**Kick-off: hollow joint actuator for the new robot arm**

The arm team needs a complete rotary joint module: motor, reduction, output bearing, holding brake, position sensing and servo drive in one sealed case. Arm builders will bolt it between two links and run their own cables through its middle. We expect to build 1,000 a year. It is a mid-priced industrial product, so cost matters, but not ahead of precision.

**Load and motion**
- 281 N m rated, equal to just under 29 kg at one metre; 750 N m momentarily.
- 100 deg/s, endless rotation. Rated torque and this speed may coincide for 40% of any ten minutes.
- With the axis upright, the same load tilts the output with 281 N m.
- With power off, the joint must hold at least twice the rated load.
- Output angle known at switch-on without homing, resolved to 0.005 degrees.

**Room and mass**
- At most 160 mm diameter, 120 mm length and 6 kg.
- A 22 mm cable bundle must pass along the axis.

**Interfaces**
- The fixed link uses twelve M5 screws on a 132 mm circle; the moving link uses sixteen on a 100 mm circle. All are class 12.9, enter from the output end, and find their threads in the module.
- Supply is 48 V DC, 960 W continuous. Control is by CAN FD.
- Supply and bus come in at the rear face and go on to the next joint. Nothing may stand out at the side.
- Two independent stop channels: either alone must stop the motor and set the brake.

**Environment and service**
- Indoor factory use, with dust and occasional splashes. Grease must not reach the brake, the electronics or the user's cables.
- Brake and electronics must be replaceable without opening the greased reduction.

Processes and suppliers are open.

**Design reasoning**

**What the arm asks of the joint**

Three cases size the module: 281 N m with motion, 750 N m for moments, and 281 N m of tilt. The 22 mm bundle matters as much, because every piece on the axis must be a ring.

**1. Gear the motor down about a hundredfold**

A direct drive fails on torque. At 25 kPa of air-gap shear, a rotor 120 mm across and 120 mm long gives 25,000 × π × 0.12 × 0.12 × 0.06 = 68 N m, even if it fills the permitted length.

A planetary gear needs a sun of at least 30 mm round the cables. Inside a 140 mm ring that gives at most 1 + 140/30 = 5.7 per stage, so three stages, each with backlash.

A strain wave gear does it in one stage. The 200-tooth flexspline is held and the 202-tooth circular spline turns, so the ratio is 202/2 = 101. At an assumed 70% efficiency, the motor needs 281/(101 × 0.7) = 4.0 N m.

**2. Turn the flexspline's flange outward**

A cup-shaped flexspline would put its screws inside 80 mm, where the motor shaft passes. Twelve M4 at 6 kN on a 70 mm circle hold only 72,000 × 0.035 × 0.12 = 302 N m.

A hat with an outward brim clears the bore and takes twelve M4 on 132 mm and twelve M3 case screws on 136 mm. At a friction of 0.12 they hold (72,000 × 0.066 + 39,600 × 0.068) × 0.12 = 890 N m. The faces must be degreased.

The 42CrMo4 wall is 0.4 mm thick. Rated torque shears it with 281,000/(2π × 40.2² × 0.4) = 69 MPa. The diaphragm thins from 0.35 to 0.25 mm, so that it follows the cam; I estimate 190 MPa of bending there, still to be tested.

**3. Wrap the output bearing round the hat**

Two ball bearings would carry the tilt, but need a second track and more length. One row of 36 crossed rollers, 8 mm in diameter on a 112 mm circle, carries load both ways and lies round the flexspline's tube.

Half the rollers face each way. Tilt puts 4 × 281/(0.112 × 18) = 557 N axially on the worst, or 790 N at 45 degrees. That is about 1,100 MPa of contact stress, against some 4,000 for hardened steel. The outer race is split at the roller plane so that the rollers can be laid in.

**4. Put a short, wide motor behind the gear**

A frameless motor with a 120 mm stator, 16 mm stack and 0.5 mm air gap gives 4 N m rated and 12 N m peak. Through the gear that is 283 and 848 N m. At 2,000 rpm the output turns at 2,000 × 6/101 = 119 deg/s.

Its hollow 42CrMo4 shaft carries the oval cam in one piece. A 6808 bearing locates it, and a lock ring clamps that bearing, because wave spring and gear thrust would otherwise push the motor's encoder ring toward its chip. A 6807 supports the cam end on the output flange.

The flexible bearing is pressed and bonded on the cam. Its collar stops it one way only, and gear thrust reverses when the load drives.

**5. Brake the fast shaft**

At the motor the rated load is only 281/101 × 0.7 = 1.95 N m. Twelve springs of 18.5 N press two linings at 40 mm radius: 222 × 2 × 0.04 × 0.35 = 6.2 N m. A brake on the output would have to hold 2 × 281 = 562 N m, which on the same linings takes 562/(2 × 0.04 × 0.35) = 20 kN of springs.

The air gap is 0.2 mm. Four sleeves are ground to each brake's measured disc and armature, since normal thickness tolerances would use up that gap.

**6. Bring the output angle to the rear**

An output encoder at the front would need wires through the gear. Instead, a 26 mm bore tube screws into the output flange and turns with it. Its magnet ring lies inside the motor's ring, in one plane, and two 17-bit chips under one board read both across 0.4 mm. The tube also separates the user's cables from the fast shaft.

**7. Keep leads and connectors inside the outline**

The drive board is a ring under the rear cover. Two keyed sockets end flush with the cover: supply and bus in, and onward. Their 40 A contacts carry the rated current of two joints.

Three phase leads, two thermistor leads and two brake leads rise through notches in the board to plugs on top. Scallops in the housing store their slack. A 4 mm pad takes the MOSFETs' heat to the cover.

Stop channel A disables the gate driver and the brake's low-side switch. Channel B opens the 48 V feed of gate driver and coil. The controller can override neither.

**8. Keep hands off the hot case**

In a hall at 25 °C, a 60 K rise brings the metal case to 85 °C, which burns at a touch. A plastic guard therefore stands about 5 mm off its side and rear; the links cover the front. There the fixed link must be at least 153 mm across, so that it also closes the 5.5 mm gap at the guard's open end. Air passes through the guard's 4 mm slots, but fingers don't. If a hand presses the guard against the case, 2.5 mm of plastic still lies between. The supply plugs reach their sockets through two openings of 30 × 10 mm. On the arm's last joint a blind plug must fill the onward one, or a fingertip could reach the cover. A bore without cables needs a cap, or a finger could touch the hot tube. The arm team has yet to agree to link, plug and cap.

**Making 1,000 a year**

- **Output flange, bearing plate, motor housing, rear cover, brake carrier, hubs and tube:** aluminium, turned, then milled, drilled or broached where needed. Many surfaces are fits, so casting tools would save little. Seats that must share an axis are cut in one chucking wherever the tool can reach them.
- **Bearing rings:** 100Cr6, hardened and ground.
- **Circular spline:** ductile iron, turned and broached. Its bore is open at both ends of the teeth for the broach.
- **Flexspline:** drilled while stout, then thinned on a plug, hobbed and ground.
- **Brake plate, armature and disc core:** laser cut. Plate and armature are ground flat.
- **Motor shaft, brake body, lock ring and sleeves:** steel, turned. The shaft's cam is milled in one holding with the bearing seat inside it.
- **Brake springs, drive board and socket gaskets:** coiled from wire, etched and reflowed, and die-cut from silicone sheet.
- **Heat guard:** moulded in PA6. Four slides in the mould form the slots in its side.
- **Bought:** motor, rollers and spacers, ball bearings, seals, linings, coil, magnet rings, chips, connectors and fasteners.

**Assembly and service**

1. Lay rollers and spacers between inner ring and race ring; add outer ring, seal and flexspline. Its screws close the bearing, and the preload is tried.
2. Add bearing plate and housing with its stator; tighten the case screws.
3. From the front, fit the circular spline while the flexspline is still round, then the shaft with its cam bearing, then the flange.
4. From behind, fit rotor, brake hub, brake, motor encoder, tube, board, cover and guard. Two release screws free the disc while the brake goes over its square hub.

For service, guard, cover, board, tube and motor encoder come off from behind, then the brake. The shaft and hub seals keep the grease shut in.

**Check against the brief**

- **Rated torque:** to be tested. The calculation gives 283 N m, but only if the gear reaches the assumed 70%. Held without a break, that torque lasts up to about 20 deg/s with a bare case, and less under the guard.
- **Momentary torque:** not met yet. The motor gives 848 N m and the brim holds 890. The fixed link's screws, at 10 kN each, hold 120,000 × 0.066 × 0.12 = 950 N m; the moving link's hold 160,000 × 0.05 × 0.12 = 960. But above about 450 N m I expect the flexspline's mouth to close its 0.8 mm gap and lean on the flange. Before release the step in the flange's back must be deepened, and the inner ring's rear end cut back where it faces the diaphragm, which follows the mouth and has only 0.8 mm there too. Mouth and diaphragm must both run free at the motor's peak; neither cut adds length. How deep the cuts are, what the diaphragm then bears, and at what torque the teeth jump, has to be worked out. The model doesn't have these cuts yet.
- **Speed and rotation:** met, 119 deg/s, endless.
- **Both together for 40%:** to be tested. Even at 119 deg/s I estimate 385 W lost and 180 W shed at a 60 K rise, which allows about 45%. Thermistors cut the current back. But the 180 W are for a bare case. The 40% takes 385 × 0.4 = 154 W, so the guard may cost 26 W at most, and that only if the joint rests on its brake for the other 60%. Before release the heat shed must be measured with the guard on, and so must the guard's own surface, which has to stay safe to touch.
- **Tilt:** met at the rollers by calculation; its effect on the gear's mesh and the encoder gap is to be tested.
- **Holding:** not shown yet. The brake holds 3.2 times the rated load with the gear's friction helping and 6.2/(281/101) = 2.2 times without it, but at twice that load the flexspline's mouth already leans on the flange. The cuts described under momentary torque must come first, then the test.
- **Angle:** met, 360/2¹⁷ = 0.003 degrees against 0.005. It is known at switch-on, because the ring's two tracks, of 64 and 63 pole pairs, line up only once a turn. The encoder gap is small and needs checking on each build.
- **Size, mass and bore:** met with the guard on; 158 mm diameter, 112 mm length, 5.5 kg, 26 mm bore.
- **Link screws, rear connections and clear sides:** met. Twelve M5 threads on 132 mm and sixteen on 100 mm open toward the output end, both supply sockets face the rear, and nothing stands out beyond the guard.
- **Supply:** met by estimate. At 100 deg/s the shaft takes 4 × 176 = 704 W, plus about 130 W of motor and drive loss: 834 W of the 960 allowed.
- **CAN FD and stop channels:** not in the model yet. The sockets have contacts for them; their circuits, the controller and the gate driver are still to be laid out on the board.
- **Sealing:** to be tested. Every case seam has an O-ring and every turning gap a lip seal, but the tube's thread in the flange has only its thread locker.
- **Service:** met; brake and electronics come off from behind, while shaft seal and hub seal stay in place.
- **Cost:** not costed. Gear pilots and brake sleeves finished to suit their mates add labour and limit interchange.

design.py (build123d, millimetres) builds the pieces and their assembly, and ends with product, the parts list, where each made piece names the folder of its shop programs. Its other words: bodies: what moves as one, the first standing still; joins: how the copies of a body hold; joints: a tree, each at 0 in the pose drawn; after: joints that move first; stops: copies that meet at the end of a range; couples: gears, screws, belts and cables; springs: their two ends; cables: drawn only; order: each copy with the way it comes from, and how far; show: about six seconds of the product at work; stands: false if it is held, hung or bolted down; mounted: what a wall, door or bench holds; part_of: the larger machine; yearly: how many are made in a year; spec: the ratings, loads, sizes and flows of such a product; drives: what moves each axis; tools: tool points with their payload. Part 1 of 2:

FILE: design.py
"""Hollow-shaft robot joint module, size 32, 48 V: motor, strain wave gear, brake, two encoders and servo drive."""

import math
from typing import NamedTuple

from build123d import *


def polar(radius, angle):
    return radius * math.cos(math.radians(angle)), radius * math.sin(math.radians(angle))


class Pattern(NamedTuple):
    """Evenly spaced places on a circle about the axis."""

    d: float
    count: int
    first: float = 0

    @property
    def angles(self):
        return [self.first + 360 * k / self.count for k in range(self.count)]

    @property
    def spots(self):
        return [polar(self.d / 2, angle) for angle in self.angles]


class Ring(NamedTuple):
    """Catalogue sizes of a bearing, seal or magnet."""

    bore: float
    d: float
    width: float


class Corner(NamedTuple):
    d: float
    y: float
    chamfer: float = 0
    radius: float = 0


class Turned:
    """Half section of a round piece: its outside and its bore, each from front to rear. The front face is the piece's z = 0."""

    def __init__(self, outside, bore):
        self.outside, self.bore = [Corner(*c) for c in outside], [Corner(*c) for c in bore]
        self.front = self.outside[0].y
        self.length = self.outside[-1].y - self.front

    def z(self, station):
        return station - self.front

    def sketch(self):
        corners = self.outside + self.bore[::-1]
        with BuildSketch(Plane.XZ) as half:
            Polygon(*[(c.d / 2, self.z(c.y)) for c in corners], align=None)
            for c in corners:
                vertex = half.vertices().sort_by_distance((c.d / 2, self.z(c.y), 0))[0]
                if c.chamfer:
                    chamfer(vertex, c.chamfer)
                elif c.radius:
                    fillet(vertex, c.radius)
        return half.sketch


# ---------------------------------------------------------------- sizes
# Stations along the axis, from the output face
Y_SPLINE = 9.5
Y_INNER = 18
Y_OUTER = 20.5
Y_BRIM = 44.5
Y_PLATE = 49
Y_HOUSING = 54.5
Y_COVER = 99
LENGTH = 104

# Outside
CASE_D = 142
FLANGE_D = 116
SPLINE_D = 110
BORE_D, BORE_BLEND = 26, 1.5
EDGE, LEAD, BEVEL = 0.3, 0.5, 1  # chamfers: broken edge, lead-in, rim

# Fits, on the diameter, taken off or added to the shaft
PILOT_PLAY = 0.1
GEAR_PLAY = 0.008  # pilots that centre the gear, each finished to suit its mate
SPARE = 0.3  # along the axis, for a bought piece that comes long
GLUE_PLAY = 0.04
SLIP = 0.02
PRESS = 0.012  # k5 bearing seats, the cam, and the flange's pilot in the circular spline
DOWEL_OVER, DOWEL_UNDER = 0.008, 0.01  # m6; in aluminium its hole is reamed under size
SEAL_OVER = 0.2  # a lip seal's rubber jacket
PITCH = {2: 0.4, 3: 0.5, 4: 0.7, 5: 0.8}  # ISO metric coarse
CLEARANCE = {2: 2.4, 3: 3.4, 4: 4.5, 5: 5.5}  # ISO 273 medium
MOUTH = 0.4  # a hole's chamfer, on the diameter
SINK_D = 6.8  # for ISO 10642 M3
HEAD_BORE_D, HEAD_BORE_DEPTH = 6, 3.3  # for ISO 4762 M3

# Output face: the next link's M5 bolts pass flange and spline into the inner ring
OUTPUT_HOLES = Pattern(100, 16)
OUTPUT_CLEAR_DEPTH, OUTPUT_THREAD = 19.5, 8
FLANGE_SCREWS = Pattern(OUTPUT_HOLES.d, 4, 56.25)
FLANGE_BORE_D, FLANGE_BORE_DEPTH = 8, 2.5  # for ISO 7380 M4
FLANGE_THREAD = 7
GREASE_ROOM = Ring(42, 80, 6)  # in the back of the flange
HAT_ROOM = Ring(GREASE_ROOM.bore, 84, 0.3)  # a step round it, for the flexspline's mouth, which cam and thrust move along the axis

# Fixed face, and the screws that hold the case together
MOUNT_HOLES = Pattern(132, 12, 7.5)
MOUNT_THREAD = 10
CASE_SCREWS = Pattern(136, 12)
NOTCH_W, NOTCH_DEPTH = 7, 6.5
CASE_THREAD = 9
# The brim takes the gear's reaction by friction, on degreased faces: 12 M4 at 6 kN and 12 M3 at 3.3 kN, all of class 12.9,
# hold 1,120 N m at a friction of 0.15 and 890 N m at 0.12
BRIM_SCREWS = Pattern(MOUNT_HOLES.d, 12, 15)
BRIM_THREAD, BRIM_HEAD_D, BRIM_HEAD_DEPTH = 8.6, 7.5, 4.3  # their heads lie in pockets of the bearing plate
CASE_DOWEL = Pattern(CASE_SCREWS.d, 1, 22.5)  # it only clocks; the pilots centre
DOWEL_D, CASE_DOWEL_L, CARRIER_DOWEL_L, DOWEL_SEAT = 3, 20, 10, 5  # ISO 8734
DOWEL_HOLE_DEPTH = DOWEL_SEAT + 0.5
DOWEL_PLAY = 0.1  # for the error of both holes' places
DOWEL_SLIP_D = DOWEL_D + DOWEL_PLAY
COVER_SCREWS = Pattern(134, 6, 30)
SHORT_THREAD = 7.5  # for cover and carrier screws

# O-rings lie in a recess round each pilot
CORD, GLAND_W, GLAND_DEPTH = 1.5, 2, 1.15
SPLINE_PILOT, BRIM_PILOT, HOUSING_PILOT, RACE_PILOT = 88, 119, 124, 126
SPIGOT = 3
RACE_GLAND = 2.1  # triangular groove round the race ring: 18% squeeze, 80% filled
BRIM_SPIGOT = 1.5  # centres the flexspline in the outer ring, and clamps the race ring
Y_DIAPHRAGM = Y_BRIM - BRIM_SPIGOT

# Crossed roller bearing; its preload is set by the grade of the rollers
ROLLERS = Pattern(112, 36)
ROLLER_D, ROLLER_L = 8, 7.8
SPACER_D, SPACER_T, SPACER_WEB, SPACER_CUP_D = 6.5, 3.7, 1.7, 8.1  # cupped on both sides; 0.9 of slack in the whole set
Y_RACE = 36
RACE_GAP = 0.5  # pitch circle to each ring's land
RACE_DEPTH = ROLLER_D / math.sqrt(2)
RACE_HALF = RACE_DEPTH - RACE_GAP
RACE_RELIEF = 1.5  # wheel run-out at the root of the vee
INNER_LAND, OUTER_LAND = ROLLERS.d - 2 * RACE_GAP, ROLLERS.d + 2 * RACE_GAP
INNER_ROOT, OUTER_ROOT = ROLLERS.d - 2 * RACE_DEPTH, ROLLERS.d + 2 * RACE_DEPTH
Y_SEAL_LAND, INNER_HOLLOW = 29, 91
Y_INNER_END = Y_DIAPHRAGM - 0.8  # clear of the diaphragm
DIAPHRAGM_ROOM = 2  # chamfer of the inner ring's bore, where the diaphragm dishes most
MAIN_SEAL = Ring(SPLINE_D, 122, 5)

# Strain wave gear. The flexspline is held and the circular spline drives the flange.
# The cam springs bearing and flexspline out along x: in the plane of the balls the teeth engage 0.4 deep there,
# and across it they pass 0.45 clear. The hat cones from its diaphragm, so its teeth are relieved toward the mouth.
MODULE, FLEX_TEETH, SPLINE_TEETH = 0.4, 200, 202
RATIO = SPLINE_TEETH / (SPLINE_TEETH - FLEX_TEETH)
PRESSURE_ANGLE, SHIFT = 20, 3.25
CAM_LIFT = 0.42  # in the plane of the balls; 0.54 at the mouth, 0.29 at the teeth's rear end
FLEX_ROOT_D = MODULE * (FLEX_TEETH - 2.5 + 2 * SHIFT)
FLEX_TIP_D, SPLINE_TIP_D, SPLINE_ROOT_D = 82.95, 83, 84
BACKLASH = 0.008
LEAD_RELIEF = 0.16  # the teeth sink by so much from the plane of the balls to the mouth
Y_TEETH, TOOTH_FACE, TOOTH_RUNOUT = 13, 14, 3
Y_TEETH_END = Y_TEETH + TOOTH_FACE
# The diaphragm thins outward. The cam bends it with 190 MPa; the torque shears it with 70 MPa, at the peak with 210
FLEX_WALL, FLEX_BEND, DIAPHRAGM_IN, DIAPHRAGM_OUT = 0.4, 2, 0.35, 0.25
DIAPHRAGM_D, DIAPHRAGM_BLEND = BRIM_PILOT - 0.4, 1
FLEX_BEARING = Ring(60, 80, 13)  # 3E812
FLEX_BALLS, FLEX_BALL_D, FLEX_RING = 23, 7.14, 1.8
FLEX_BORE, FLEX_TUBE_D = FLEX_BEARING.d - PRESS, FLEX_BEARING.d + 2 * FLEX_WALL
CAM_R = (FLEX_BEARING.bore + PRESS) / 2
Y_CAM = Y_TEETH
Y_BALLS, Y_CAM_END = Y_CAM + FLEX_BEARING.width / 2, Y_CAM + FLEX_BEARING.width
CAM_COLLAR_D, CAM_COLLAR = 62.5, 2

# Motor shaft and its bearings
FRONT_BEARING = Ring(35, 47, 7)  # 6807
REAR_BEARING = Ring(40, 52, 7)  # 6808
TUBE_BEARING = Ring(30, 37, 4)  # 6706, floating in the cover
SHOULDER = 3  # on the diameter: it touches one ring only
SHAFT_SEAL = Ring(45, 55, 6)
HUB_SEAL = Ring(35, 42, 4)  # in the motor shaft, on the flange's hub: it shuts the grease off from the shaft's bore
TUBE_SEAL = Ring(30, 37, 4)
TUBE_FLOAT = 0.8  # between the tube's bearing and its seal, for the lengths of the whole stack
Y_FRONT_BEARING, Y_SHAFT_SEAL, Y_REAR_BEARING, Y_TUBE_BEARING = 14.5, 31, 38.5, 94.4
WAVE_SPRING, WAVE_STRIP = Ring(40, 46.5, 2), 0.4  # as fitted
Y_WAVE_SPRING = Y_FRONT_BEARING + FRONT_BEARING.width
Y_HUB_SEAL = Y_WAVE_SPRING + WAVE_SPRING.width + LEAD
Y_HUB_END = Y_HUB_SEAL + HUB_SEAL.width
Y_ROTOR_HUB = Y_REAR_BEARING + REAR_BEARING.width
SHAFT_D, SHAFT_HOLLOW = REAR_BEARING.bore, 38
BOSS_D, Y_DISH = 61, 49  # the bearing plate's hub and web
KEY, KEY_L, Y_KEY = 4, 20, 62  # DIN 6885 A
KEY_SEAT, KEY_WAY = 2.5, 1.8  # DIN 6885 depths in shaft and hub
SNAP_T, SNAP_W, SNAP_GROOVE = 1.5, 2.3, 1.6  # SW snap rings
SHAFT_GROOVE_D, ROTOR_GROOVE_D = 38.5, 63.2  # SW 40, SW 65

# The lock ring clamps the rear bearing on its shoulder, so that wave spring and gear can't push the motor's encoder ring toward its chip
LOCK, LOCK_PITCH = Ring(REAR_BEARING.d - SHOULDER, 54, 5), 0.75  # M54 x 0.75, tightened with 30 N m
Y_LOCK_THREAD, LOCK_RELIEF = 46, 1.5
Y_LOCK_RELIEF = Y_LOCK_THREAD - LOCK_RELIEF
LOCK_SLOT_W, LOCK_SLOT_DEPTH = 4, 1.5  # for the key that turns it

# The wire tube screws into the flange from behind. It comes out whole, with the output encoder's ring and its bearing.
TUBE_D, TUBE_PITCH, TUBE_PILOT_D, TUBE_COLLAR_D = TUBE_BEARING.bore, 1, 28.5, 32  # M30 x 1
TUBE_WAY_D = TUBE_D + 1  # through shaft, encoder hub and cover
Y_TUBE, Y_TUBE_THREAD, THREAD_RELIEF = 3, 19, 2.65
TUBE_SLOT_W, TUBE_SLOT_DEPTH = 4, 1  # for the key that turns it

# Frameless motor
STATOR = Ring(80, 120, 16)
ROTOR = Ring(65, 79, 17)
SLOTS, POLES, TOOTH_W, TOOTH_SHOE, SLOT_MOUTH, YOKE_D = 24, 20, 5, 1.5, 2, 111
WINDING_D, END_TURN, MAGNET_T, MAGNET_GAP = 114, 3.5, 3, 2
Y_STATOR = 56.5
Y_STATOR_END = Y_STATOR + STATOR.width
STATOR_KEY, STATOR_KEY_L, STATOR_KEY_SEAT, STATOR_KEY_WAY = 3, 14, 1.8, 1.4  # DIN 6885 A; it clocks the stator and takes its torque
Y_ROTOR = Y_STATOR - (ROTOR.width - STATOR.width) / 2
Y_ROTOR_END = Y_ROTOR + ROTOR.width
ROTOR_NOSE_D, ROTOR_COLLAR_D, ROTOR_COLLAR = 47, 70, 2
ROTOR_HOLES, ROTOR_HOLE_D = Pattern(54.5, 16, 11.25), 6  # against inertia
WINDING_ROOM_D, RIB_D, Y_RIB = 116, 108, 77
SCALLOP_R, SCALLOP_W, SCALLOP_ARC, Y_SCALLOP = 54.5, 14, 52, 75  # they lighten the rib and store the leads' slack
SCALLOPS_FROM = Pattern(2 * SCALLOP_R, 4, -22).angles

# Spring-applied brake: 12 x 18.5 N on two linings at 40 mm radius, friction 0.35, hold 6.2 N m; the rated load turns the motor with 1.95
Y_BRAKE_HUB, BRAKE_HUB_L, BRAKE_HUB_D, SQUARE = 76, 7, 60, 50
SQUARE_L, SQUARE_PLAY, SQUARE_CORNER = 3.5, 0.25, 5
Y_BRAKE, BRAKE_PLATE_D, BRAKE_PLATE_T = 84.5, 104, 3
LINING = Ring(72, 88, 0.5)  # the freed disc lies 0.5 off centre at most, and the hub's bevel of 1 finds it
BOND = 0.1  # heat-cured film under each lining
DISC_T, ARMATURE_T, AIR_GAP = 0.91, 2.3, 0.2  # each brake's four sleeves are ground to suit its bonded disc and its armature
Y_ARMATURE = Y_BRAKE - AIR_GAP - ARMATURE_T
Y_DISC = Y_ARMATURE - LINING.width - BOND - DISC_T
Y_SLEEVE = Y_DISC - BOND - LINING.width
Y_BRAKE_PLATE = Y_SLEEVE - BRAKE_PLATE_T
BRAKE = Ring(72, 102, 7)
COIL = Ring(76, 87, 5)  # its groove
BRAKE_SPRINGS = Pattern(94, 12, 7.5)
SLEEVES = Pattern(BRAKE_SPRINGS.d, 4, 52.5)
BRAKE_SCREWS = Pattern(BRAKE_SPRINGS.d, 4, 22.5)
RELEASE_HOLES = Pattern(BRAKE_SPRINGS.d, 2, 82.5)  # two M3 screws of the bench draw the armature back and free the disc
SLEEVE_D, SLEEVE_BORE, SLEEVE_SLOT = 5, 3.1, 5.4
SPRING_D, SPRING_WIRE, SPRING_COILS, SPRING_FREE = 4, 0.6, 4, 7.9
SPRING_POCKET_D, SPRING_POCKET = 4.3, 5.5
SPRING_FITTED = SPRING_POCKET + AIR_GAP
BRAKE_LEAD_ANGLE, BRAKE_LEAD_W, BRAKE_LEAD_DEPTH = 352.5, 5, 2.5

# Carrier, encoders and drive
Y_CARRIER, CARRIER_BORE, BOARD_SEAT_D, BOARD_LIFT = 88, 74, 104, 1
REST_D, REST_CUT_W, REST_CUT_FROM, REST_CUT_ARC = 80, 10.5, 135, 270  # the rest takes the plugs' push off the encoders
REST_R = (CARRIER_BORE + REST_D) / 4
CARRIER_SCREWS = Pattern(116, 4, 45)
CARRIER_DOWEL = Pattern(CARRIER_SCREWS.d, 1, 144)
# Each ring has 64 pole pairs on its master track and 63 on the nonius track, 3.6 beside it; the chip lies over both
MOTOR_RING = Ring(58, 71, 1.5)  # poles of 1.5 for the iC-MU150: master track inside, on 61.1
OUTPUT_RING = Ring(42, 55, 1.5)  # poles of 1.28 for the iC-MU: master track outside, on 52.2
Y_MOTOR_HUB, Y_SHAFT_END, Y_MOTOR_HUB_FLOOR, Y_OUTPUT_HUB, RING_LIP = 85, 86.5, 88, 90.6, 1
MOTOR_HUB_D, MOTOR_HUB_BORE = 70, 56.4
HUB_SCREWS, HUB_THREAD = Pattern(35, 4, 45), 5.2  # M2, in the shaft's end
Y_BOARD = 95.5
BOARD = Ring(41, 118, 1.6)
Y_BOARD_TOP = Y_BOARD + BOARD.width
BOARD_SCREWS, BOARD_HOLE_D = Pattern(110, 5, 18), 3.2
BOARD_DOWELS, BOARD_DOWEL_D, BOARD_DOWEL_L = Pattern(BOARD_SCREWS.d, 2, 30), 2.5, 8  # ISO 8734; they centre the encoder chips
SENSOR, SENSOR_T, READ_GAP = 5, 0.9, 0.4
MOTOR_SENSOR, OUTPUT_SENSOR = (0, 32.25), (0, 24.25)
Y_RINGS = Y_BOARD - SENSOR_T - READ_GAP - MOTOR_RING.width
FET_W, FET_L, FET_T, FET_PITCH, FET_ROW = 5, 6, 1, 8, -40
FET_SPOTS = [((k - 2.5) * FET_PITCH, FET_ROW) for k in range(6)]
PAD_L, PAD_W, PAD_T = 46, 6, 4
COVER_BOSS_D, COVER_POCKET_D, COVER_WALL = 40, 121, 2.5
Y_COVER_FLOOR = LENGTH - COVER_WALL

# Heat guard: a moulded cup over side and rear of the case, which gets too hot to touch. Its slots let air through, but no finger
GUARD_GAP, GUARD_WALL, GUARD_DRAFT = 5.5, 2.5, 1.5  # the draft on the diameter, narrowing toward the rear
GUARD_D = CASE_D + 2 * (GUARD_GAP + GUARD_WALL)
Y_GUARD, Y_GUARD_END = Y_OUTER + 1, LENGTH + GUARD_GAP + GUARD_WALL
GUARD_SCREWS, GUARD_BOSS_D = Pattern(COVER_SCREWS.d, 4, 45), 10  # their threads pass the cover outside its O-ring
GUARD_SLOT, GUARD_SLOT_L, GUARD_SLOT_AT = 4, 40, 26  # in the side, each cut along the pull of one of the mould's four slides
GUARD_ROWS = [30 + 10 * k for k in range(7)]
GUARD_ARC_RADII, GUARD_ARCS_FROM, GUARD_ARC = (28, 38, 48, 58), (150, 200, 250, 300, 350), 36  # in the rear, clear of the supply plugs
PLUG_ROOM = 2  # round each supply socket, for the body of its plug

# Keyed plugs and sockets. Those of motor and brake stand on top of the board, in reach of a finger; the cover keeps them in.
SOCKET_L, SOCKET_W, SOCKET_WALL, SOCKET_PLAY = 26, 6, 0.8, 0.4
POWER_PIN_D, SIGNAL_PIN_D, PIN_PLAY = 2.4, 0.6, 0.2
LINK_R, LINK_ANGLES = 44, (67.5, 112.5)  # supply and bus, in and onward
LINK_POWER = [(-9, 0), (9, 0)]
LINK_SIGNAL = [(x, 0) for x in (-5, -3, -1, 1, 3, 5)]
GASKET_RIM, GASKET_T = 3, 5.5  # squeezed 20%
PLUG_NOSE = 4  # of the supply cable's plug
HEADER_H, PLUG_H, PLUG_PLAY, PLUG_END, PLUG_TAIL = 3, 4.1, 0.2, 1, 5.5  # its leads leave by the tail, at -x
MOTOR_PLUG_AT, MOTOR_SOCKET_L, MOTOR_SOCKET_W, MOTOR_PLUG_W = (2, -52.5), 22, 5, 9.4
MOTOR_POWER = [(-8, 0), (-2, 0), (4, 0)]
MOTOR_SIGNAL = [(8.5, -1), (8.5, 1)]
BRAKE_PLUG_R, BRAKE_PLUG_ANGLE, BRAKE_SOCKET_L, BRAKE_SOCKET_W, BRAKE_PLUG_W = 55.5, 5, 5.5, 3, 5
BRAKE_PINS = [(-1, 0), (1, 0)]

# The leads come up through ways in the carrier and notches in the board, both open to the rim
PHASE_LEAD_D, SENSE_LEAD_D, BRAKE_LEAD_D, LEAD_PITCH, LEAD_BEND = 2.6, 0.9, 1, 2.7, 8.3
MOTOR_NOTCH, MOTOR_NOTCH_W, BRAKE_NOTCH, BRAKE_NOTCH_W, NOTCH_R = 248.5, 12, 351, 7, 56.5
LEAD_WAY_R, LEAD_WAY_W, LEAD_WAYS = 57, 15, ((250, 32), (345, 20))  # each from an angle over an arc, on under its socket's tails


# ---------------------------------------------------------------- turned sections
def front_gland(pilot, face):
    """Bore corners of an O-ring's recess in a front face."""
    return [(pilot + 2 * GLAND_W, face), (pilot + 2 * GLAND_W, face + GLAND_DEPTH), (pilot, face + GLAND_DEPTH, EDGE)]


def rear_gland(pilot, face):
    return [(pilot, face - GLAND_DEPTH, EDGE), (pilot + 2 * GLAND_W, face - GLAND_DEPTH), (pilot + 2 * GLAND_W, face)]


def snap_groove(d, root, y):
    return [(d, y), (root, y), (root, y + SNAP_GROOVE), (d, y + SNAP_GROOVE)]


def land(d, start, end, first=0, last=0):
    """A cylinder between two stations, with the chamfer at each end."""
    return [(d, start, first), (d, end, last)]


Y_THREAD_RELIEF = Y_TUBE_THREAD - LEAD - THREAD_RELIEF
FLANGE = Turned(
    [*land(FLANGE_D, 0, Y_SPLINE, LEAD, EDGE),
     *land(SPLINE_PILOT + PRESS, Y_SPLINE, Y_SPLINE + SPIGOT, last=EDGE),
     *land(FRONT_BEARING.bore + SHOULDER, Y_SPLINE + SPIGOT, Y_FRONT_BEARING),
     *land(FRONT_BEARING.bore + PRESS, Y_FRONT_BEARING, Y_WAVE_SPRING), *land(HUB_SEAL.bore - SLIP, Y_WAVE_SPRING + LEAD, Y_HUB_END, last=BEVEL)],
    [(BORE_D, 0, 0, BORE_BLEND), (BORE_D, Y_TUBE), *land(TUBE_PILOT_D, Y_TUBE, Y_THREAD_RELIEF),
     *land(TUBE_D + EDGE, Y_THREAD_RELIEF, Y_THREAD_RELIEF + THREAD_RELIEF), *land(TUBE_D, Y_THREAD_RELIEF + THREAD_RELIEF, Y_HUB_END, last=EDGE)])

SPLINE = Turned(
    [*land(SPLINE_D, Y_SPLINE, Y_INNER, EDGE, EDGE), *land(SPLINE_PILOT - GEAR_PLAY, Y_INNER, Y_TEETH_END, last=LEAD)],
    [*front_gland(SPLINE_PILOT, Y_SPLINE), (SPLINE_PILOT, Y_TEETH), *land(SPLINE_TIP_D, Y_TEETH, Y_TEETH_END, last=EDGE)])

INNER_VEE = [(INNER_LAND, Y_RACE - RACE_HALF), (INNER_ROOT + RACE_RELIEF, Y_RACE - RACE_RELIEF / 2),
             *land(INNER_ROOT, Y_RACE - RACE_RELIEF / 2, Y_RACE + RACE_RELIEF / 2),
             (INNER_ROOT + RACE_RELIEF, Y_RACE + RACE_RELIEF / 2), (INNER_LAND, Y_RACE + RACE_HALF)]
INNER_RING = Turned(
    [*land(SPLINE_D, Y_INNER, Y_SEAL_LAND, LEAD), (INNER_LAND, Y_SEAL_LAND + LEAD), *INNER_VEE, (INNER_LAND, Y_INNER_END, EDGE)],
    [*front_gland(SPLINE_PILOT, Y_INNER), (SPLINE_PILOT, Y_SEAL_LAND), *land(INNER_HOLLOW, Y_SEAL_LAND + 2, Y_INNER_END, last=DIAPHRAGM_ROOM)])

OUTER_RING = Turned(
    land(CASE_D, Y_OUTER, Y_BRIM, BEVEL, EDGE),
    [*land(MAIN_SEAL.d, Y_OUTER, Y_OUTER + MAIN_SEAL.width, LEAD),
     *land(OUTER_LAND, Y_OUTER + MAIN_SEAL.width, Y_RACE - RACE_HALF, EDGE),
     (OUTER_ROOT, Y_RACE), *land(RACE_PILOT, Y_RACE, Y_BRIM, last=EDGE)])

RACE_RING = Turned(
    land(RACE_PILOT - GEAR_PLAY, Y_RACE, Y_DIAPHRAGM, EDGE, RACE_GLAND),
    [(OUTER_ROOT, Y_RACE), *land(OUTER_LAND, Y_RACE + RACE_HALF, Y_INNER_END), *land(BRIM_PILOT, Y_INNER_END, Y_DIAPHRAGM)])

Y_DIAPHRAGM_BACK = Y_DIAPHRAGM + DIAPHRAGM_OUT
Y_FLEX_BEND = Y_DIAPHRAGM_BACK - DIAPHRAGM_IN - FLEX_BEND
FLEXSPLINE = Turned(
    [(FLEX_TIP_D - 2 * LEAD_RELIEF, Y_TEETH), *land(FLEX_TIP_D, Y_BALLS, Y_TEETH_END), (FLEX_TUBE_D, Y_TEETH_END + TOOTH_RUNOUT),
     (FLEX_TUBE_D, Y_DIAPHRAGM_BACK - DIAPHRAGM_IN, 0, FLEX_BEND), (DIAPHRAGM_D - 2 * DIAPHRAGM_BLEND, Y_DIAPHRAGM),
     *land(RACE_PILOT - GEAR_PLAY, Y_DIAPHRAGM, Y_BRIM, EDGE), *land(CASE_D, Y_BRIM, Y_PLATE, LEAD, EDGE)],
    [(FLEX_BORE, Y_TEETH, EDGE), (FLEX_BORE, Y_DIAPHRAGM_BACK, 0, FLEX_BEND + DIAPHRAGM_IN), (DIAPHRAGM_D, Y_DIAPHRAGM_BACK, 0, DIAPHRAGM_BLEND),
     (DIAPHRAGM_D, Y_BRIM), (BRIM_PILOT, Y_PLATE - SPIGOT - LEAD), *rear_gland(BRIM_PILOT, Y_PLATE)])

Y_PLATE_END = Y_HOUSING + SPIGOT + LEAD
BEARING_PLATE = Turned(
    [(BOSS_D, Y_SHAFT_SEAL, LEAD), (BOSS_D, Y_PLATE - SPIGOT, 0, 3),
     *land(BRIM_PILOT - GEAR_PLAY, Y_PLATE - SPIGOT, Y_PLATE, EDGE),
     *land(CASE_D, Y_PLATE, Y_HOUSING, LEAD, EDGE),
     *land(HOUSING_PILOT - PILOT_PLAY, Y_HOUSING, Y_PLATE_END, last=EDGE)],
    [*land(SHAFT_SEAL.d, Y_SHAFT_SEAL, Y_SHAFT_SEAL + SHAFT_SEAL.width, LEAD),
     *land(REAR_BEARING.d - SHOULDER, Y_SHAFT_SEAL + SHAFT_SEAL.width, Y_REAR_BEARING),
     *land(REAR_BEARING.d, Y_REAR_BEARING, Y_LOCK_RELIEF, last=EDGE),
     *land(LOCK.d + EDGE, Y_LOCK_RELIEF, Y_LOCK_THREAD), *land(LOCK.d, Y_LOCK_THREAD, Y_DISH, last=EDGE),
     *land(WINDING_ROOM_D, Y_DISH, Y_STATOR - SPARE), *land(STATOR.d + 0.4, Y_STATOR - SPARE, Y_PLATE_END)])

Y_LOCK_END = Y_ROTOR_HUB + LOCK.width
LOCK_RING = Turned(land(LOCK.d, Y_ROTOR_HUB, Y_LOCK_END, LEAD, LEAD), land(LOCK.bore, Y_ROTOR_HUB, Y_LOCK_END, EDGE, EDGE))

HOUSING = Turned(
    land(CASE_D, Y_HOUSING, Y_COVER, EDGE, EDGE),
    [*front_gland(HOUSING_PILOT, Y_HOUSING), (HOUSING_PILOT, Y_PLATE_END + LEAD),
     *land(STATOR.d, Y_PLATE_END + LEAD, Y_STATOR_END, LEAD), *land(WINDING_ROOM_D, Y_STATOR_END, Y_RIB),
     *land(RIB_D, Y_RIB, Y_CARRIER, EDGE, EDGE), (HOUSING_PILOT, Y_CARRIER), *rear_gland(HOUSING_PILOT, Y_COVER)])

Y_TUBE_SEAL = Y_TUBE_BEARING + TUBE_BEARING.width + TUBE_FLOAT
COVER = Turned(
    [*land(COVER_BOSS_D, Y_TUBE_BEARING, Y_COVER - SPIGOT, EDGE),
     *land(HOUSING_PILOT - PILOT_PLAY, Y_COVER - SPIGOT, Y_COVER, EDGE), *land(CASE_D, Y_COVER, LENGTH, EDGE, LEAD)],
    [*land(TUBE_BEARING.d, Y_TUBE_BEARING, Y_TUBE_SEAL + TUBE_SEAL.width, EDGE),
     *land(TUBE_WAY_D, Y_TUBE_SEAL + TUBE_SEAL.width, LENGTH, last=EDGE)])

Y_SHAFT_RING = Y_BRAKE_HUB + BRAKE_HUB_L
SHAFT = Turned(
    [*land(CAM_COLLAR_D, Y_CAM, Y_CAM_END + CAM_COLLAR, last=EDGE), (SHAFT_SEAL.bore + 2 * CAM_COLLAR, Y_CAM_END + CAM_COLLAR),
     *land(SHAFT_SEAL.bore, Y_SHAFT_SEAL - LEAD, Y_REAR_BEARING - 2), (SHAFT_D + SHOULDER, Y_REAR_BEARING),
     *land(SHAFT_D + PRESS, Y_REAR_BEARING, Y_ROTOR_HUB - LEAD), (SHAFT_D - SLIP, Y_ROTOR_HUB),
     *snap_groove(SHAFT_D - SLIP, SHAFT_GROOVE_D, Y_SHAFT_RING), (SHAFT_D - SLIP, Y_SHAFT_END, EDGE)],
    [*land(FRONT_BEARING.d, Y_CAM, Y_WAVE_SPRING + WAVE_SPRING.width, LEAD), *land(HUB_SEAL.d, Y_WAVE_SPRING + WAVE_SPRING.width, Y_HUB_END, EDGE),
     *land(SHAFT_HOLLOW, Y_HUB_END, Y_REAR_BEARING - 3.5), *land(TUBE_WAY_D, Y_REAR_BEARING, Y_SHAFT_END, last=EDGE)])

ROTOR_HUB = Turned(
    [*land(SHAFT_D + SHOULDER, Y_ROTOR_HUB, Y_ROTOR_HUB + 1), *land(ROTOR_NOSE_D, Y_ROTOR_HUB + 1, Y_ROTOR - ROTOR_COLLAR, EDGE),
     *land(ROTOR_COLLAR_D, Y_ROTOR - ROTOR_COLLAR, Y_ROTOR, EDGE), (ROTOR.bore - GLUE_PLAY, Y_ROTOR),
     *snap_groove(ROTOR.bore - GLUE_PLAY, ROTOR_GROOVE_D, Y_ROTOR_END), (ROTOR.bore - GLUE_PLAY, Y_BRAKE_HUB, EDGE)],
    land(SHAFT_D, Y_ROTOR_HUB, Y_BRAKE_HUB, EDGE, EDGE))

BRAKE_HUB = Turned(land(BRAKE_HUB_D, Y_BRAKE_HUB, Y_SHAFT_RING, LEAD, LEAD), land(SHAFT_D, Y_BRAKE_HUB, Y_SHAFT_RING, EDGE, EDGE))

Y_BRAKE_END = Y_BRAKE + BRAKE.width
BRAKE_BODY = Turned(land(BRAKE.d - PILOT_PLAY, Y_BRAKE, Y_BRAKE_END, EDGE, LEAD), land(BRAKE.bore, Y_BRAKE, Y_BRAKE_END, EDGE, EDGE))

SLEEVE = Turned(land(SLEEVE_D, Y_SLEEVE, Y_BRAKE), land(SLEEVE_BORE, Y_SLEEVE, Y_BRAKE))

CARRIER = Turned(
    land(HOUSING_PILOT - PILOT_PLAY, Y_CARRIER, Y_BOARD, LEAD, EDGE),
    [*land(BRAKE.d, Y_CARRIER, Y_BRAKE_END, EDGE), *land(CARRIER_BORE, Y_BRAKE_END, Y_BOARD)])

Y_HUB_LIP = Y_RINGS + RING_LIP
TUBE = Turned(
    [*land(TUBE_PILOT_D - SLIP, Y_TUBE, Y_TUBE_THREAD, EDGE), *land(TUBE_D - GLUE_PLAY, Y_TUBE_THREAD + TUBE_PITCH, Y_HUB_LIP),
     *land(TUBE_COLLAR_D, Y_HUB_LIP, Y_TUBE_BEARING), *land(TUBE_D - SLIP, Y_TUBE_BEARING, LENGTH, last=LEAD)],
    land(BORE_D, Y_TUBE, LENGTH, last=LEAD))

MOTOR_HUB = Turned(
    [*land(MOTOR_HUB_D, Y_MOTOR_HUB, Y_RINGS, EDGE), *land(MOTOR_RING.bore - GLUE_PLAY, Y_RINGS, Y_HUB_LIP, last=EDGE)],
    [*land(SHAFT_D, Y_MOTOR_HUB, Y_SHAFT_END, EDGE), *land(TUBE_WAY_D, Y_SHAFT_END, Y_MOTOR_HUB_FLOOR),
     *land(MOTOR_HUB_BORE, Y_MOTOR_HUB_FLOOR, Y_HUB_LIP)])

OUTPUT_HUB = Turned(
    [*land(OUTPUT_RING.d, Y_OUTPUT_HUB, Y_RINGS, EDGE), *land(OUTPUT_RING.bore - GLUE_PLAY, Y_RINGS, Y_HUB_LIP, last=EDGE)],
    land(TUBE_D, Y_OUTPUT_HUB, Y_HUB_LIP, EDGE, EDGE))

GUARD = Turned(
    [(GUARD_D, Y_GUARD, EDGE), (GUARD_D - GUARD_DRAFT, Y_GUARD_END, BEVEL)],
    [(GUARD_D - 2 * GUARD_WALL, Y_GUARD, EDGE), (GUARD_D - GUARD_DRAFT - 2 * GUARD_WALL, Y_GUARD_END - GUARD_WALL),
     (BORE_D, Y_GUARD_END - GUARD_WALL, EDGE), (BORE_D, Y_GUARD_END, 0, BORE_BLEND)])


# ---------------------------------------------------------------- features
def from_front(pattern, z=0):
    return Locations(*[Location((x, y, z), (180, 0, 0)) for x, y in pattern.spots])


def from_rear(pattern, z):
    return Locations(*[(x, y, z) for x, y in pattern.spots])


def tapped_hole(size, depth):
    """A blind thread, drilled three pitches deeper."""
    CounterSinkHole(size / 2, (size + MOUTH) / 2, depth, 90)
    Hole((size - PITCH[size]) / 2, depth + 3 * PITCH[size])


def flex_half_tooth(d, relief=0):
    """Half the thickness of a flexspline tooth on the diameter d, where the hob has gone deeper by the relief."""
    pitch_angle = math.radians(PRESSURE_ANGLE)
    angle = math.acos(MODULE * FLEX_TEETH * math.cos(pitch_angle) / d)
    on_pitch = (math.pi / 2 + 2 * (SHIFT - relief / MODULE) * math.tan(pitch_angle)) / FLEX_TEETH
    return d / 2 * (on_pitch + math.tan(pitch_angle) - pitch_angle - math.tan(angle) + angle)


def coned(lift, station):
    """The hat's lift at a station: it grows with the distance from the diaphragm."""
    return lift * (Y_DIAPHRAGM - station) / (Y_DIAPHRAGM - Y_BALLS)


def toothed(count, low_d, low_half, high_d, high_half):
    """The outline of teeth that point outward, the first on +x."""
    flanks = [(low_d, -low_half), (high_d, -high_half), (high_d, high_half), (low_d, low_half)]
    return [polar(d / 2, 360 * k / count + math.degrees(2 * half / d)) for k in range(count) for d, half in flanks]


def sprung(x, y, lift):
    """Where the cam takes a point of the tooth band, which bends without stretching."""
    radius, angle, neutral = math.hypot(x, y), math.atan2(y, x), (FLEX_BEARING.d + FLEX_ROOT_D) / 4
    aside = lift / neutral * math.sin(2 * angle) * (2 * (radius - neutral) / radius - 0.5)
    return polar(radius + lift * math.cos(2 * angle), math.degrees(angle + aside))


def flex_outline(lift, tip_d=FLEX_TIP_D, relief=0):
    root_d = FLEX_ROOT_D - 2 * relief
    return [sprung(x, y, lift) for x, y in toothed(FLEX_TEETH, root_d, flex_half_tooth(root_d, relief), tip_d, flex_half_tooth(tip_d, relief))]


def tooth_section(lift, station, tip_d, relief=0):
    return Face(Wire.make_polygon([(x, y, FLEXSPLINE.z(station)) for x, y in flex_outline(coned(lift, station), tip_d, relief)]))


def spline_outline():
    """Each gap of the circular spline takes a flexspline tooth that the cam has lifted."""
    tip, root = (flex_half_tooth(d - 2 * CAM_LIFT) + BACKLASH / 2 for d in (SPLINE_TIP_D, SPLINE_ROOT_D))
    return toothed(SPLINE_TEETH, SPLINE_TIP_D - 0.02, tip, SPLINE_ROOT_D, root)


def annulus(bore, d, z=0):
    with BuildSketch(Plane.XY.offset(z)) as face:
        Circle(d / 2)
        Circle(bore / 2, mode=Mode.SUBTRACT)
    return face.sketch


def oval(d, lift, z=0):
    with BuildSketch(Plane.XY.offset(z)) as face:
        Ellipse(d / 2 + lift, d / 2 - lift)
    return face.sketch


def curved_slot(radius, width, start, arc, z=0):
    middle = Edge.make_circle(radius, start_angle=start, end_angle=start + arc)
    with BuildSketch(Plane.XY.offset(z)) as slot:
        SlotArc(middle, width)
    return slot.sketch


def keyway(width=KEY, to=SHAFT_D / 2 + KEY_WAY):
    with BuildSketch() as way:
        Rectangle(to, width, align=(Align.MIN, Align.CENTER))
    return way.sketch


def case_notch():
    """It opens toward +x, with a broken edge at each side of the rim."""
    half, rim = NOTCH_W / 2, math.sqrt(CASE_D**2 - NOTCH_W**2) / 2 - EDGE
    with BuildSketch() as notch:
        with Locations((CASE_SCREWS.d / 2, 0)):
            Circle(half)
        Polygon((CASE_SCREWS.d / 2, -half), (rim, -half), (rim + 1, -half - 1), (rim + 1, half + 1), (rim, half),
                (CASE_SCREWS.d / 2, half), align=None)
    return notch.sketch


def tangent(radius, angle, z=0):
    """A place on a circle, its x along the circle and its y outward."""
    return Location((*polar(radius, angle), z), (0, 0, angle - 90))


BRAKE_PLUG_PLACE = tangent(BRAKE_PLUG_R, BRAKE_PLUG_ANGLE) * Rot(0, 0, 180)


def socket_pins():
    """Each socket's place on the board, with its power and its signal contacts."""
    return [*[(tangent(LINK_R, angle), LINK_POWER, LINK_SIGNAL) for angle in LINK_ANGLES],
            (Location(MOTOR_PLUG_AT), MOTOR_POWER, MOTOR_SIGNAL), (BRAKE_PLUG_PLACE, [], BRAKE_PINS)]


# ---------------------------------------------------------------- made pieces
def make_output_flange():
    with BuildPart() as flange:
        revolve(FLANGE.sketch(), Axis.Z)
        for room in (HAT_ROOM, GREASE_ROOM):
            extrude(annulus(room.bore, room.d, Y_SPLINE + SPIGOT), -room.width, mode=Mode.SUBTRACT)
        with from_front(OUTPUT_HOLES):
            CounterSinkHole(CLEARANCE[5] / 2, (CLEARANCE[5] + MOUTH) / 2, counter_sink_angle=90)
        with from_front(FLANGE_SCREWS):
            CounterBoreHole(CLEARANCE[4] / 2, FLANGE_BORE_D / 2, FLANGE_BORE_DEPTH)
            CounterSinkHole(FLANGE_BORE_D / 2, (FLANGE_BORE_D + MOUTH) / 2, FLANGE_BORE_DEPTH, 90)
    return flange.part


def make_circular_spline():
    with BuildPart() as spline:
        revolve(SPLINE.sketch(), Axis.Z)
        with from_front(OUTPUT_HOLES):
            Hole(CLEARANCE[5] / 2)
        with from_front(FLANGE_SCREWS):
            Hole(CLEARANCE[4] / 2)
        with BuildSketch():
            Polygon(*spline_outline(), align=None)
        extrude(amount=SPLINE.length, mode=Mode.SUBTRACT)
    return spline.part


def make_inner_ring():
    with BuildPart() as ring:
        revolve(INNER_RING.sketch(), Axis.Z)
        with from_front(OUTPUT_HOLES):
            tapped_hole(5, INNER_RING.z(OUTPUT_CLEAR_DEPTH) + OUTPUT_THREAD)
            Hole(CLEARANCE[5] / 2, INNER_RING.z(OUTPUT_CLEAR_DEPTH))
        with from_front(FLANGE_SCREWS):
            tapped_hole(4, FLANGE_THREAD)
    return ring.part


def make_outer_ring():
    with BuildPart() as ring:
        revolve(OUTER_RING.sketch(), Axis.Z)
        with BuildSketch():
            with PolarLocations(0, CASE_SCREWS.count, CASE_SCREWS.first):
                add(case_notch())
        extrude(amount=NOTCH_DEPTH, mode=Mode.SUBTRACT)
        with BuildSketch():
            with PolarLocations(CASE_D / 2, CASE_SCREWS.count, CASE_SCREWS.first):
                SlotCenterToCenter(CASE_D - CASE_SCREWS.d, NOTCH_W + 2 * EDGE)
        extrude(amount=2 * EDGE, taper=45, mode=Mode.SUBTRACT)
        with from_front(CASE_SCREWS):
            Hole(CLEARANCE[3] / 2)
        with from_front(MOUNT_HOLES):
            tapped_hole(5, MOUNT_THREAD)
        with from_rear(BRIM_SCREWS, OUTER_RING.length):
            tapped_hole(4, BRIM_THREAD)
        with from_rear(CASE_DOWEL, OUTER_RING.length):
            CounterSinkHole(DOWEL_D / 2, (DOWEL_D + MOUTH) / 2, DOWEL_HOLE_DEPTH, 90)
    return ring.part


def make_race_ring():
    with BuildPart() as ring:
        revolve(RACE_RING.sketch(), Axis.Z)
    return ring.part


def make_flexspline(lift=CAM_LIFT):
    """As it sits on the cam, coned; without lift, as it is machined."""
    last_d = FLEX_ROOT_D + 0.1  # where the teeth have all but run out
    y_wall = Y_TEETH_END + TOOTH_RUNOUT
    y_last = y_wall - TOOTH_RUNOUT * (last_d - FLEX_TUBE_D) / (FLEX_TIP_D - FLEX_TUBE_D)

    def ovals(*rows):
        return [oval(d, coned(lift, y) * (y < Y_FLEX_BEND), FLEXSPLINE.z(y)) for d, y in rows]

    with BuildPart() as hat:
        revolve(FLEXSPLINE.sketch(), Axis.Z)
        with from_front(CASE_SCREWS):
            Hole(CLEARANCE[3] / 2)
        with from_front(BRIM_SCREWS):
            Hole(CLEARANCE[4] / 2)
        with from_front(CASE_DOWEL):
            Hole(DOWEL_SLIP_D / 2)
        split(bisect_by=Plane.XY.offset(FLEXSPLINE.z(Y_FLEX_BEND)))
        loft(ovals((FLEX_ROOT_D - 0.04, y_last), (FLEX_TUBE_D, y_wall), (FLEX_TUBE_D, Y_FLEX_BEND)), ruled=True)
        loft([tooth_section(lift, Y_TEETH, FLEX_TIP_D - 2 * LEAD_RELIEF, LEAD_RELIEF), tooth_section(lift, Y_BALLS, FLEX_TIP_D),
              tooth_section(lift, Y_TEETH_END, FLEX_TIP_D), tooth_section(lift, y_last, last_d)], ruled=True)
        loft(ovals((FLEX_BORE + 2 * EDGE, Y_TEETH), (FLEX_BORE, Y_TEETH + EDGE), (FLEX_BORE, y_wall), (FLEX_BORE, Y_FLEX_BEND)),
             ruled=True, mode=Mode.SUBTRACT)
    return hat.part


def make_bearing_plate():
    with BuildPart() as plate:
        revolve(BEARING_PLATE.sketch(), Axis.Z)
        with from_front(CASE_SCREWS):
            Hole(CLEARANCE[3] / 2)
        with from_front(BRIM_SCREWS, BEARING_PLATE.z(Y_PLATE)):
            Hole(BRIM_HEAD_D / 2, BRIM_HEAD_DEPTH)
        with from_front(CASE_DOWEL):
            Hole(DOWEL_SLIP_D / 2)
    return plate.part


def make_lock_ring():
    with BuildPart() as ring:
        revolve(LOCK_RING.sketch(), Axis.Z)
        with Locations((0, 0, LOCK_RING.length)):
            Box(LOCK.d, LOCK_SLOT_W, 2 * LOCK_SLOT_DEPTH, mode=Mode.SUBTRACT)
    return ring.part


def make_motor_housing():
    rib = HOUSING.z(Y_CARRIER)
    with BuildPart() as housing:
        revolve(HOUSING.sketch(), Axis.Z)
        with from_front(CASE_SCREWS):
            tapped_hole(3, CASE_THREAD)
        with from_front(CASE_DOWEL):
            CounterSinkHole(DOWEL_SLIP_D / 2, (DOWEL_D + MOUTH) / 2, DOWEL_HOLE_DEPTH, 90)
        with from_rear(COVER_SCREWS, HOUSING.length):
            tapped_hole(3, SHORT_THREAD)
        with from_rear(CARRIER_SCREWS, rib):
            tapped_hole(3, SHORT_THREAD)
        with from_rear(CARRIER_DOWEL, rib):
            CounterSinkHole((DOWEL_D - DOWEL_UNDER) / 2, (DOWEL_D + MOUTH) / 2, DOWEL_HOLE_DEPTH, 90)
        for start in SCALLOPS_FROM:
            extrude(curved_slot(SCALLOP_R, SCALLOP_W, start, SCALLOP_ARC, rib), Y_CARRIER - Y_SCALLOP, dir=(0, 0, -1), mode=Mode.SUBTRACT)
        extrude(keyway(STATOR_KEY, STATOR.d / 2 + STATOR_KEY_WAY), HOUSING.length, mode=Mode.SUBTRACT)
    return housing.part


def make_rear_cover():
    with BuildPart() as cover:
        revolve(COVER.sketch(), Axis.Z)
        with BuildSketch():
            Circle(COVER_POCKET_D / 2)
            Circle(COVER_BOSS_D / 2, mode=Mode.SUBTRACT)
        extrude(amount=COVER.z(Y_COVER_FLOOR), mode=Mode.SUBTRACT)
        with BuildSketch():
            with Locations(*[tangent(LINK_R, angle) for angle in LINK_ANGLES]):
                SlotOverall(SOCKET_L + SOCKET_PLAY, SOCKET_W + SOCKET_PLAY)
        extrude(amount=COVER.length, mode=Mode.SUBTRACT)
        with from_rear(GUARD_SCREWS, COVER.length):
            CounterSinkHole(3 / 2, (3 + MOUTH) / 2, counter_sink_angle=90)
        with from_rear(COVER_SCREWS, COVER.length):
            CounterBoreHole(CLEARANCE[3] / 2, HEAD_BORE_D / 2, HEAD_BORE_DEPTH)
    return cover.part


def make_motor_shaft():
    with BuildPart() as shaft:
        revolve(SHAFT.sketch(), Axis.Z)
        with BuildSketch():
            Circle(CAM_COLLAR_D)
            Ellipse(CAM_R + CAM_LIFT, CAM_R - CAM_LIFT, mode=Mode.SUBTRACT)
        extrude(amount=FLEX_BEARING.width, mode=Mode.SUBTRACT)
        chamfer(shaft.faces().sort_by(Axis.Z)[0].outer_wire().edges(), LEAD)
        with BuildSketch(Plane.YZ.offset(SHAFT_D / 2 - KEY_SEAT)):
            with Locations((0, SHAFT.z(Y_KEY) + KEY_L / 2)):
                SlotOverall(KEY_L, KEY, rotation=90)
        extrude(amount=KEY, mode=Mode.SUBTRACT)
        with from_rear(HUB_SCREWS, SHAFT.length):
            tapped_hole(2, HUB_THREAD)
    return shaft.part


def make_rotor_hub():
    with BuildPart() as hub:
        revolve(ROTOR_HUB.sketch(), Axis.Z)
        extrude(keyway(), ROTOR_HUB.length, mode=Mode.SUBTRACT)
        with from_front(ROTOR_HOLES):
            Hole(ROTOR_HOLE_D / 2)
    return hub.part


def make_brake_hub():
    with BuildPart() as hub:
        revolve(BRAKE_HUB.sketch(), Axis.Z)
        with BuildSketch(Plane.XY.offset(BRAKE_HUB_L)):
            Circle(BRAKE_HUB_D)
            Rectangle(SQUARE - SQUARE_PLAY, SQUARE - SQUARE_PLAY, rotation=45, mode=Mode.SUBTRACT)
        extrude(amount=-SQUARE_L, mode=Mode.SUBTRACT)
        with Locations((0, 0, BRAKE_HUB_L)), PolarLocations((SQUARE - SQUARE_PLAY) / 2, 4, 45):  # the bevel that finds the disc
            Box(BEVEL * math.sqrt(2), BRAKE_HUB_D, BEVEL * math.sqrt(2), rotation=(0, 45, 0), mode=Mode.SUBTRACT)
        extrude(keyway(), BRAKE_HUB_L, mode=Mode.SUBTRACT)
    return hub.part


def make_friction_disc():
    """The steel core between the two linings."""
    with BuildPart() as disc:
        with BuildSketch():
            Circle(LINING.d / 2)
            RectangleRounded(SQUARE, SQUARE, SQUARE_CORNER, mode=Mode.SUBTRACT)
        extrude(amount=DISC_T)
    return disc.part


def make_brake_plate():
    with BuildPart() as plate:
        extrude(annulus(BRAKE.bore, BRAKE_PLATE_D), BRAKE_PLATE_T)
        with from_front(SLEEVES):
            CounterSinkHole(CLEARANCE[3] / 2, SINK_D / 2, counter_sink_angle=90)
    return plate.part


def make_armature():
    with BuildPart() as armature:
        extrude(annulus(BRAKE.bore, BRAKE.d), ARMATURE_T)
        with BuildSketch():
            with PolarLocations(BRAKE.d / 2, SLEEVES.count, SLEEVES.first):
                SlotCenterToCenter(BRAKE.d - SLEEVES.d, SLEEVE_SLOT)
        extrude(amount=ARMATURE_T, mode=Mode.SUBTRACT)
        with from_front(RELEASE_HOLES):
            Hole(3 / 2)
    return armature.part


def make_brake_sleeve():
    with BuildPart() as sleeve:
        revolve(SLEEVE.sketch(), Axis.Z)
    return sleeve.part


def make_brake_body():
    with BuildPart() as body:
        revolve(BRAKE_BODY.sketch(), Axis.Z)
        extrude(annulus(COIL.bore, COIL.d), COIL.width, mode=Mode.SUBTRACT)
        with BuildSketch():
            with Locations(tangent((COIL.bore + COIL.d) / 4, BRAKE_LEAD_ANGLE)):
                Rectangle(BRAKE_LEAD_W, BRAKE.d - COIL.d, align=(Align.CENTER, Align.MIN))
        extrude(amount=BRAKE_LEAD_DEPTH, mode=Mode.SUBTRACT)
        with from_front(BRAKE_SPRINGS):
            Hole(SPRING_POCKET_D / 2, SPRING_POCKET)
        for pattern in (SLEEVES, BRAKE_SCREWS):
            with from_front(pattern):
                Hole(3 / 2)
        with from_front(RELEASE_HOLES):
            Hole(CLEARANCE[3] / 2)
    return body.part


def make_brake_spring():
    with BuildPart() as spring:
        extrude(annulus(SPRING_D - 2 * SPRING_WIRE, SPRING_D), SPRING_FITTED)
    return spring.part

def make_brake_carrier():
    with BuildPart() as carrier:
        revolve(CARRIER.sketch(), Axis.Z)
        for recess in (annulus(REST_D, BOARD_SEAT_D, CARRIER.length), curved_slot(REST_R, REST_CUT_W, REST_CUT_FROM, REST_CUT_ARC, CARRIER.length)):
            extrude(recess, BOARD_LIFT, dir=(0, 0, -1), mode=Mode.SUBTRACT)
        for start, arc in LEAD_WAYS:
            extrude(curved_slot(LEAD_WAY_R, LEAD_WAY_W, start, arc), CARRIER.length, dir=(0, 0, 1), mode=Mode.SUBTRACT)
        with from_rear(CARRIER_SCREWS, CARRIER.length):
            CounterBoreHole(CLEARANCE[3] / 2, HEAD_BORE_D / 2, HEAD_BORE_DEPTH)
        with from_rear(BRAKE_SCREWS, CARRIER.length - BOARD_LIFT):
            CounterSinkHole(CLEARANCE[3] / 2, SINK_D / 2, counter_sink_angle=90)
        with from_rear(BOARD_SCREWS, CARRIER.length):
            CounterSinkHole(3 / 2, (3 + MOUTH) / 2, counter_sink_angle=90)
        with from_rear(BOARD_DOWELS, CARRIER.length):
            CounterSinkHole((BOARD_DOWEL_D - DOWEL_UNDER) / 2, (BOARD_DOWEL_D + MOUTH) / 2, DOWEL_HOLE_DEPTH, 90)
        with from_front(RELEASE_HOLES):
            Hole(CLEARANCE[3] / 2)
        with from_front(CARRIER_DOWEL):
            Hole(DOWEL_SLIP_D / 2)
    return carrier.part


def make_wire_tube():
    with BuildPart() as tube:
        revolve(TUBE.sketch(), Axis.Z)
        with Locations((0, 0, TUBE.length)):
            Box(TUBE_COLLAR_D, TUBE_SLOT_W, 2 * TUBE_SLOT_DEPTH, mode=Mode.SUBTRACT)
    return tube.part


def make_motor_encoder_hub():
    with BuildPart() as hub:
        revolve(MOTOR_HUB.sketch(), Axis.Z)
        with from_front(HUB_SCREWS):
            Hole(CLEARANCE[2] / 2)
    return hub.part


def make_output_encoder_hub():
    with BuildPart() as hub:
        revolve(OUTPUT_HUB.sketch(), Axis.Z)
    return hub.part


def board_face():
    with BuildSketch() as face:
        Circle(BOARD.d / 2)
        Circle(BOARD.bore / 2, mode=Mode.SUBTRACT)
        for angle, width in ((MOTOR_NOTCH, MOTOR_NOTCH_W), (BRAKE_NOTCH, BRAKE_NOTCH_W)):
            with PolarLocations(BOARD.d / 2, 1, angle):
                SlotCenterToCenter(BOARD.d - 2 * NOTCH_R, width, mode=Mode.SUBTRACT)
    return face.sketch


def make_drive_board():
    with BuildPart() as board:
        extrude(board_face(), BOARD.width)
        with from_front(BOARD_DOWELS):
            Hole((BOARD_DOWEL_D + PIN_PLAY) / 2)
        with from_front(BOARD_SCREWS):
            Hole(BOARD_HOLE_D / 2)
        for place, power, signal in socket_pins():
            for pins, d in ((power, POWER_PIN_D), (signal, SIGNAL_PIN_D)):
                for pin in pins:
                    with Locations(place * Location(pin)):
                        Hole((d + PIN_PLAY) / 2)
    return board.part


def make_socket_gasket():
    with BuildPart() as gasket:
        with BuildSketch():
            SlotOverall(SOCKET_L + 2 * GASKET_RIM, SOCKET_W + 2 * GASKET_RIM)
            SlotOverall(SOCKET_L, SOCKET_W, mode=Mode.SUBTRACT)
        extrude(amount=GASKET_T)
    return gasket.part


def make_heat_guard():
    with BuildPart() as guard:
        revolve(GUARD.sketch(), Axis.Z)
        with from_rear(GUARD_SCREWS, GUARD.z(LENGTH)):
            Cylinder(GUARD_BOSS_D / 2, GUARD_GAP, align=(Align.CENTER, Align.CENTER, Align.MIN))
        with from_rear(GUARD_SCREWS, GUARD.length):
            CounterBoreHole(CLEARANCE[3] / 2, HEAD_BORE_D / 2, GUARD_GAP)
        for y in GUARD_ROWS:
            with BuildSketch(Plane.XY.offset(GUARD.z(y))):
                with PolarLocations(GUARD_SLOT_AT, 4):
                    Rectangle(GUARD_SLOT_L, GUARD_D)
            extrude(amount=GUARD_SLOT, mode=Mode.SUBTRACT)
        for radius in GUARD_ARC_RADII:
            for start in GUARD_ARCS_FROM:
                extrude(curved_slot(radius, GUARD_SLOT, start, GUARD_ARC), GUARD.length, dir=(0, 0, 1), mode=Mode.SUBTRACT)
        with BuildSketch():
            with Locations(*[tangent(LINK_R, angle) for angle in LINK_ANGLES]):
                SlotOverall(SOCKET_L + 2 * PLUG_ROOM, SOCKET_W + 2 * PLUG_ROOM)
        extrude(amount=GUARD.length, mode=Mode.SUBTRACT)
    return guard.part


# ---------------------------------------------------------------- bought pieces
def make_screw(standard, size, length):
    """Socket screws of ISO 4762, ISO 7380 and ISO 10642."""
    head, height, key = {("ISO4762", 2): (3.8, 2, 1.5), ("ISO4762", 3): (5.5, 3, 2.5), ("ISO4762", 4): (7, 4, 3),
                         ("ISO7380", 4): (7.6, 2.2, 2.5), ("ISO7380", 3): (5.7, 1.65, 2), ("ISO10642", 3): (6.72, 1.86, 2)}[standard, size]
    top = 0 if standard == "ISO10642" else height
    with BuildPart() as screw:
        Cylinder(size / 2, length, align=(Align.CENTER, Align.CENTER, Align.MAX))
        chamfer(screw.edges().sort_by(Axis.Z)[0], 0.12 * size)
        if standard == "ISO10642":
            Cone(size / 2, head / 2, height, align=(Align.CENTER, Align.CENTER, Align.MAX))
        else:
            Cylinder(head / 2, height, align=(Align.CENTER, Align.CENTER, Align.MIN))
            fillet(screw.edges().sort_by(Axis.Z)[-1], 0.8 * height if standard == "ISO7380" else 0.1 * size)
        with BuildSketch(Plane.XY.offset(top)):
            RegularPolygon(key / 2, 6, major_radius=False)
        extrude(amount=-0.55 * height, mode=Mode.SUBTRACT)
    return screw.part


def make_pin(d, length):
    """A dowel or roller, about its middle."""
    with BuildPart() as pin:
        Cylinder(d / 2, length)
        chamfer(pin.edges().filter_by(GeomType.CIRCLE), EDGE)
    return pin.part


def roller_place(k):
    """The rollers lean 45 degrees, one way and the other in turn."""
    return Rot(0, 0, 360 * k / ROLLERS.count) * Pos(ROLLERS.d / 2, 0, 0) * Rot(0, 45 if k % 2 else -45, 0)


def spacer_place(k):
    """Square to both its rollers, where they come closest."""
    first, second = (roller_place(n) * Edge.make_line((0, 0, -ROLLER_L / 2), (0, 0, ROLLER_L / 2)) for n in (k, k + 1))
    a, b = first.closest_points(second)
    return Plane((a + b) / 2, first % 0, b - a).location


def make_roller_spacer():
    """Its two cups cross, as the rollers do."""
    with BuildPart() as spacer:
        Cylinder(SPACER_D / 2, SPACER_T)
        for side, lying in ((-1, (0, 90, 0)), (1, (90, 0, 0))):
            with Locations((0, 0, side * (SPACER_WEB + SPACER_CUP_D) / 2)):
                Cylinder(SPACER_CUP_D / 2, ROLLER_L, rotation=lying, mode=Mode.SUBTRACT)
    return spacer.part


def ball_track(size):
    """Ring thickness, ball diameter and number of balls."""
    if size == FLEX_BEARING:
        return FLEX_RING, FLEX_BALL_D, FLEX_BALLS
    section = (size.d - size.bore) / 2
    return 0.3 * section, 0.55 * section, 18


def make_bearing_inner(size, lift=0):
    """The inner ring with its balls. On the cam both follow its oval."""
    ring, ball, count = ball_track(size)
    angles = Pattern(0, count, 5).angles
    with BuildPart() as inner:
        with BuildSketch():
            for radius, mode in ((size.bore / 2 + ring, Mode.ADD), (size.bore / 2, Mode.SUBTRACT)):
                if lift:
                    Ellipse(radius + lift, radius - lift, mode=mode)
                else:
                    Circle(radius, mode=mode)
        extrude(amount=size.width)
        chamfer([e for face in inner.faces().filter_by(Plane.XY) for e in face.inner_wires()[0].edges()], EDGE)
        with Locations(*[(*polar((size.bore + size.d) / 4 + lift * math.cos(math.radians(2 * a)), a), size.width / 2) for a in angles]):
            Sphere(ball / 2)
    return inner.part
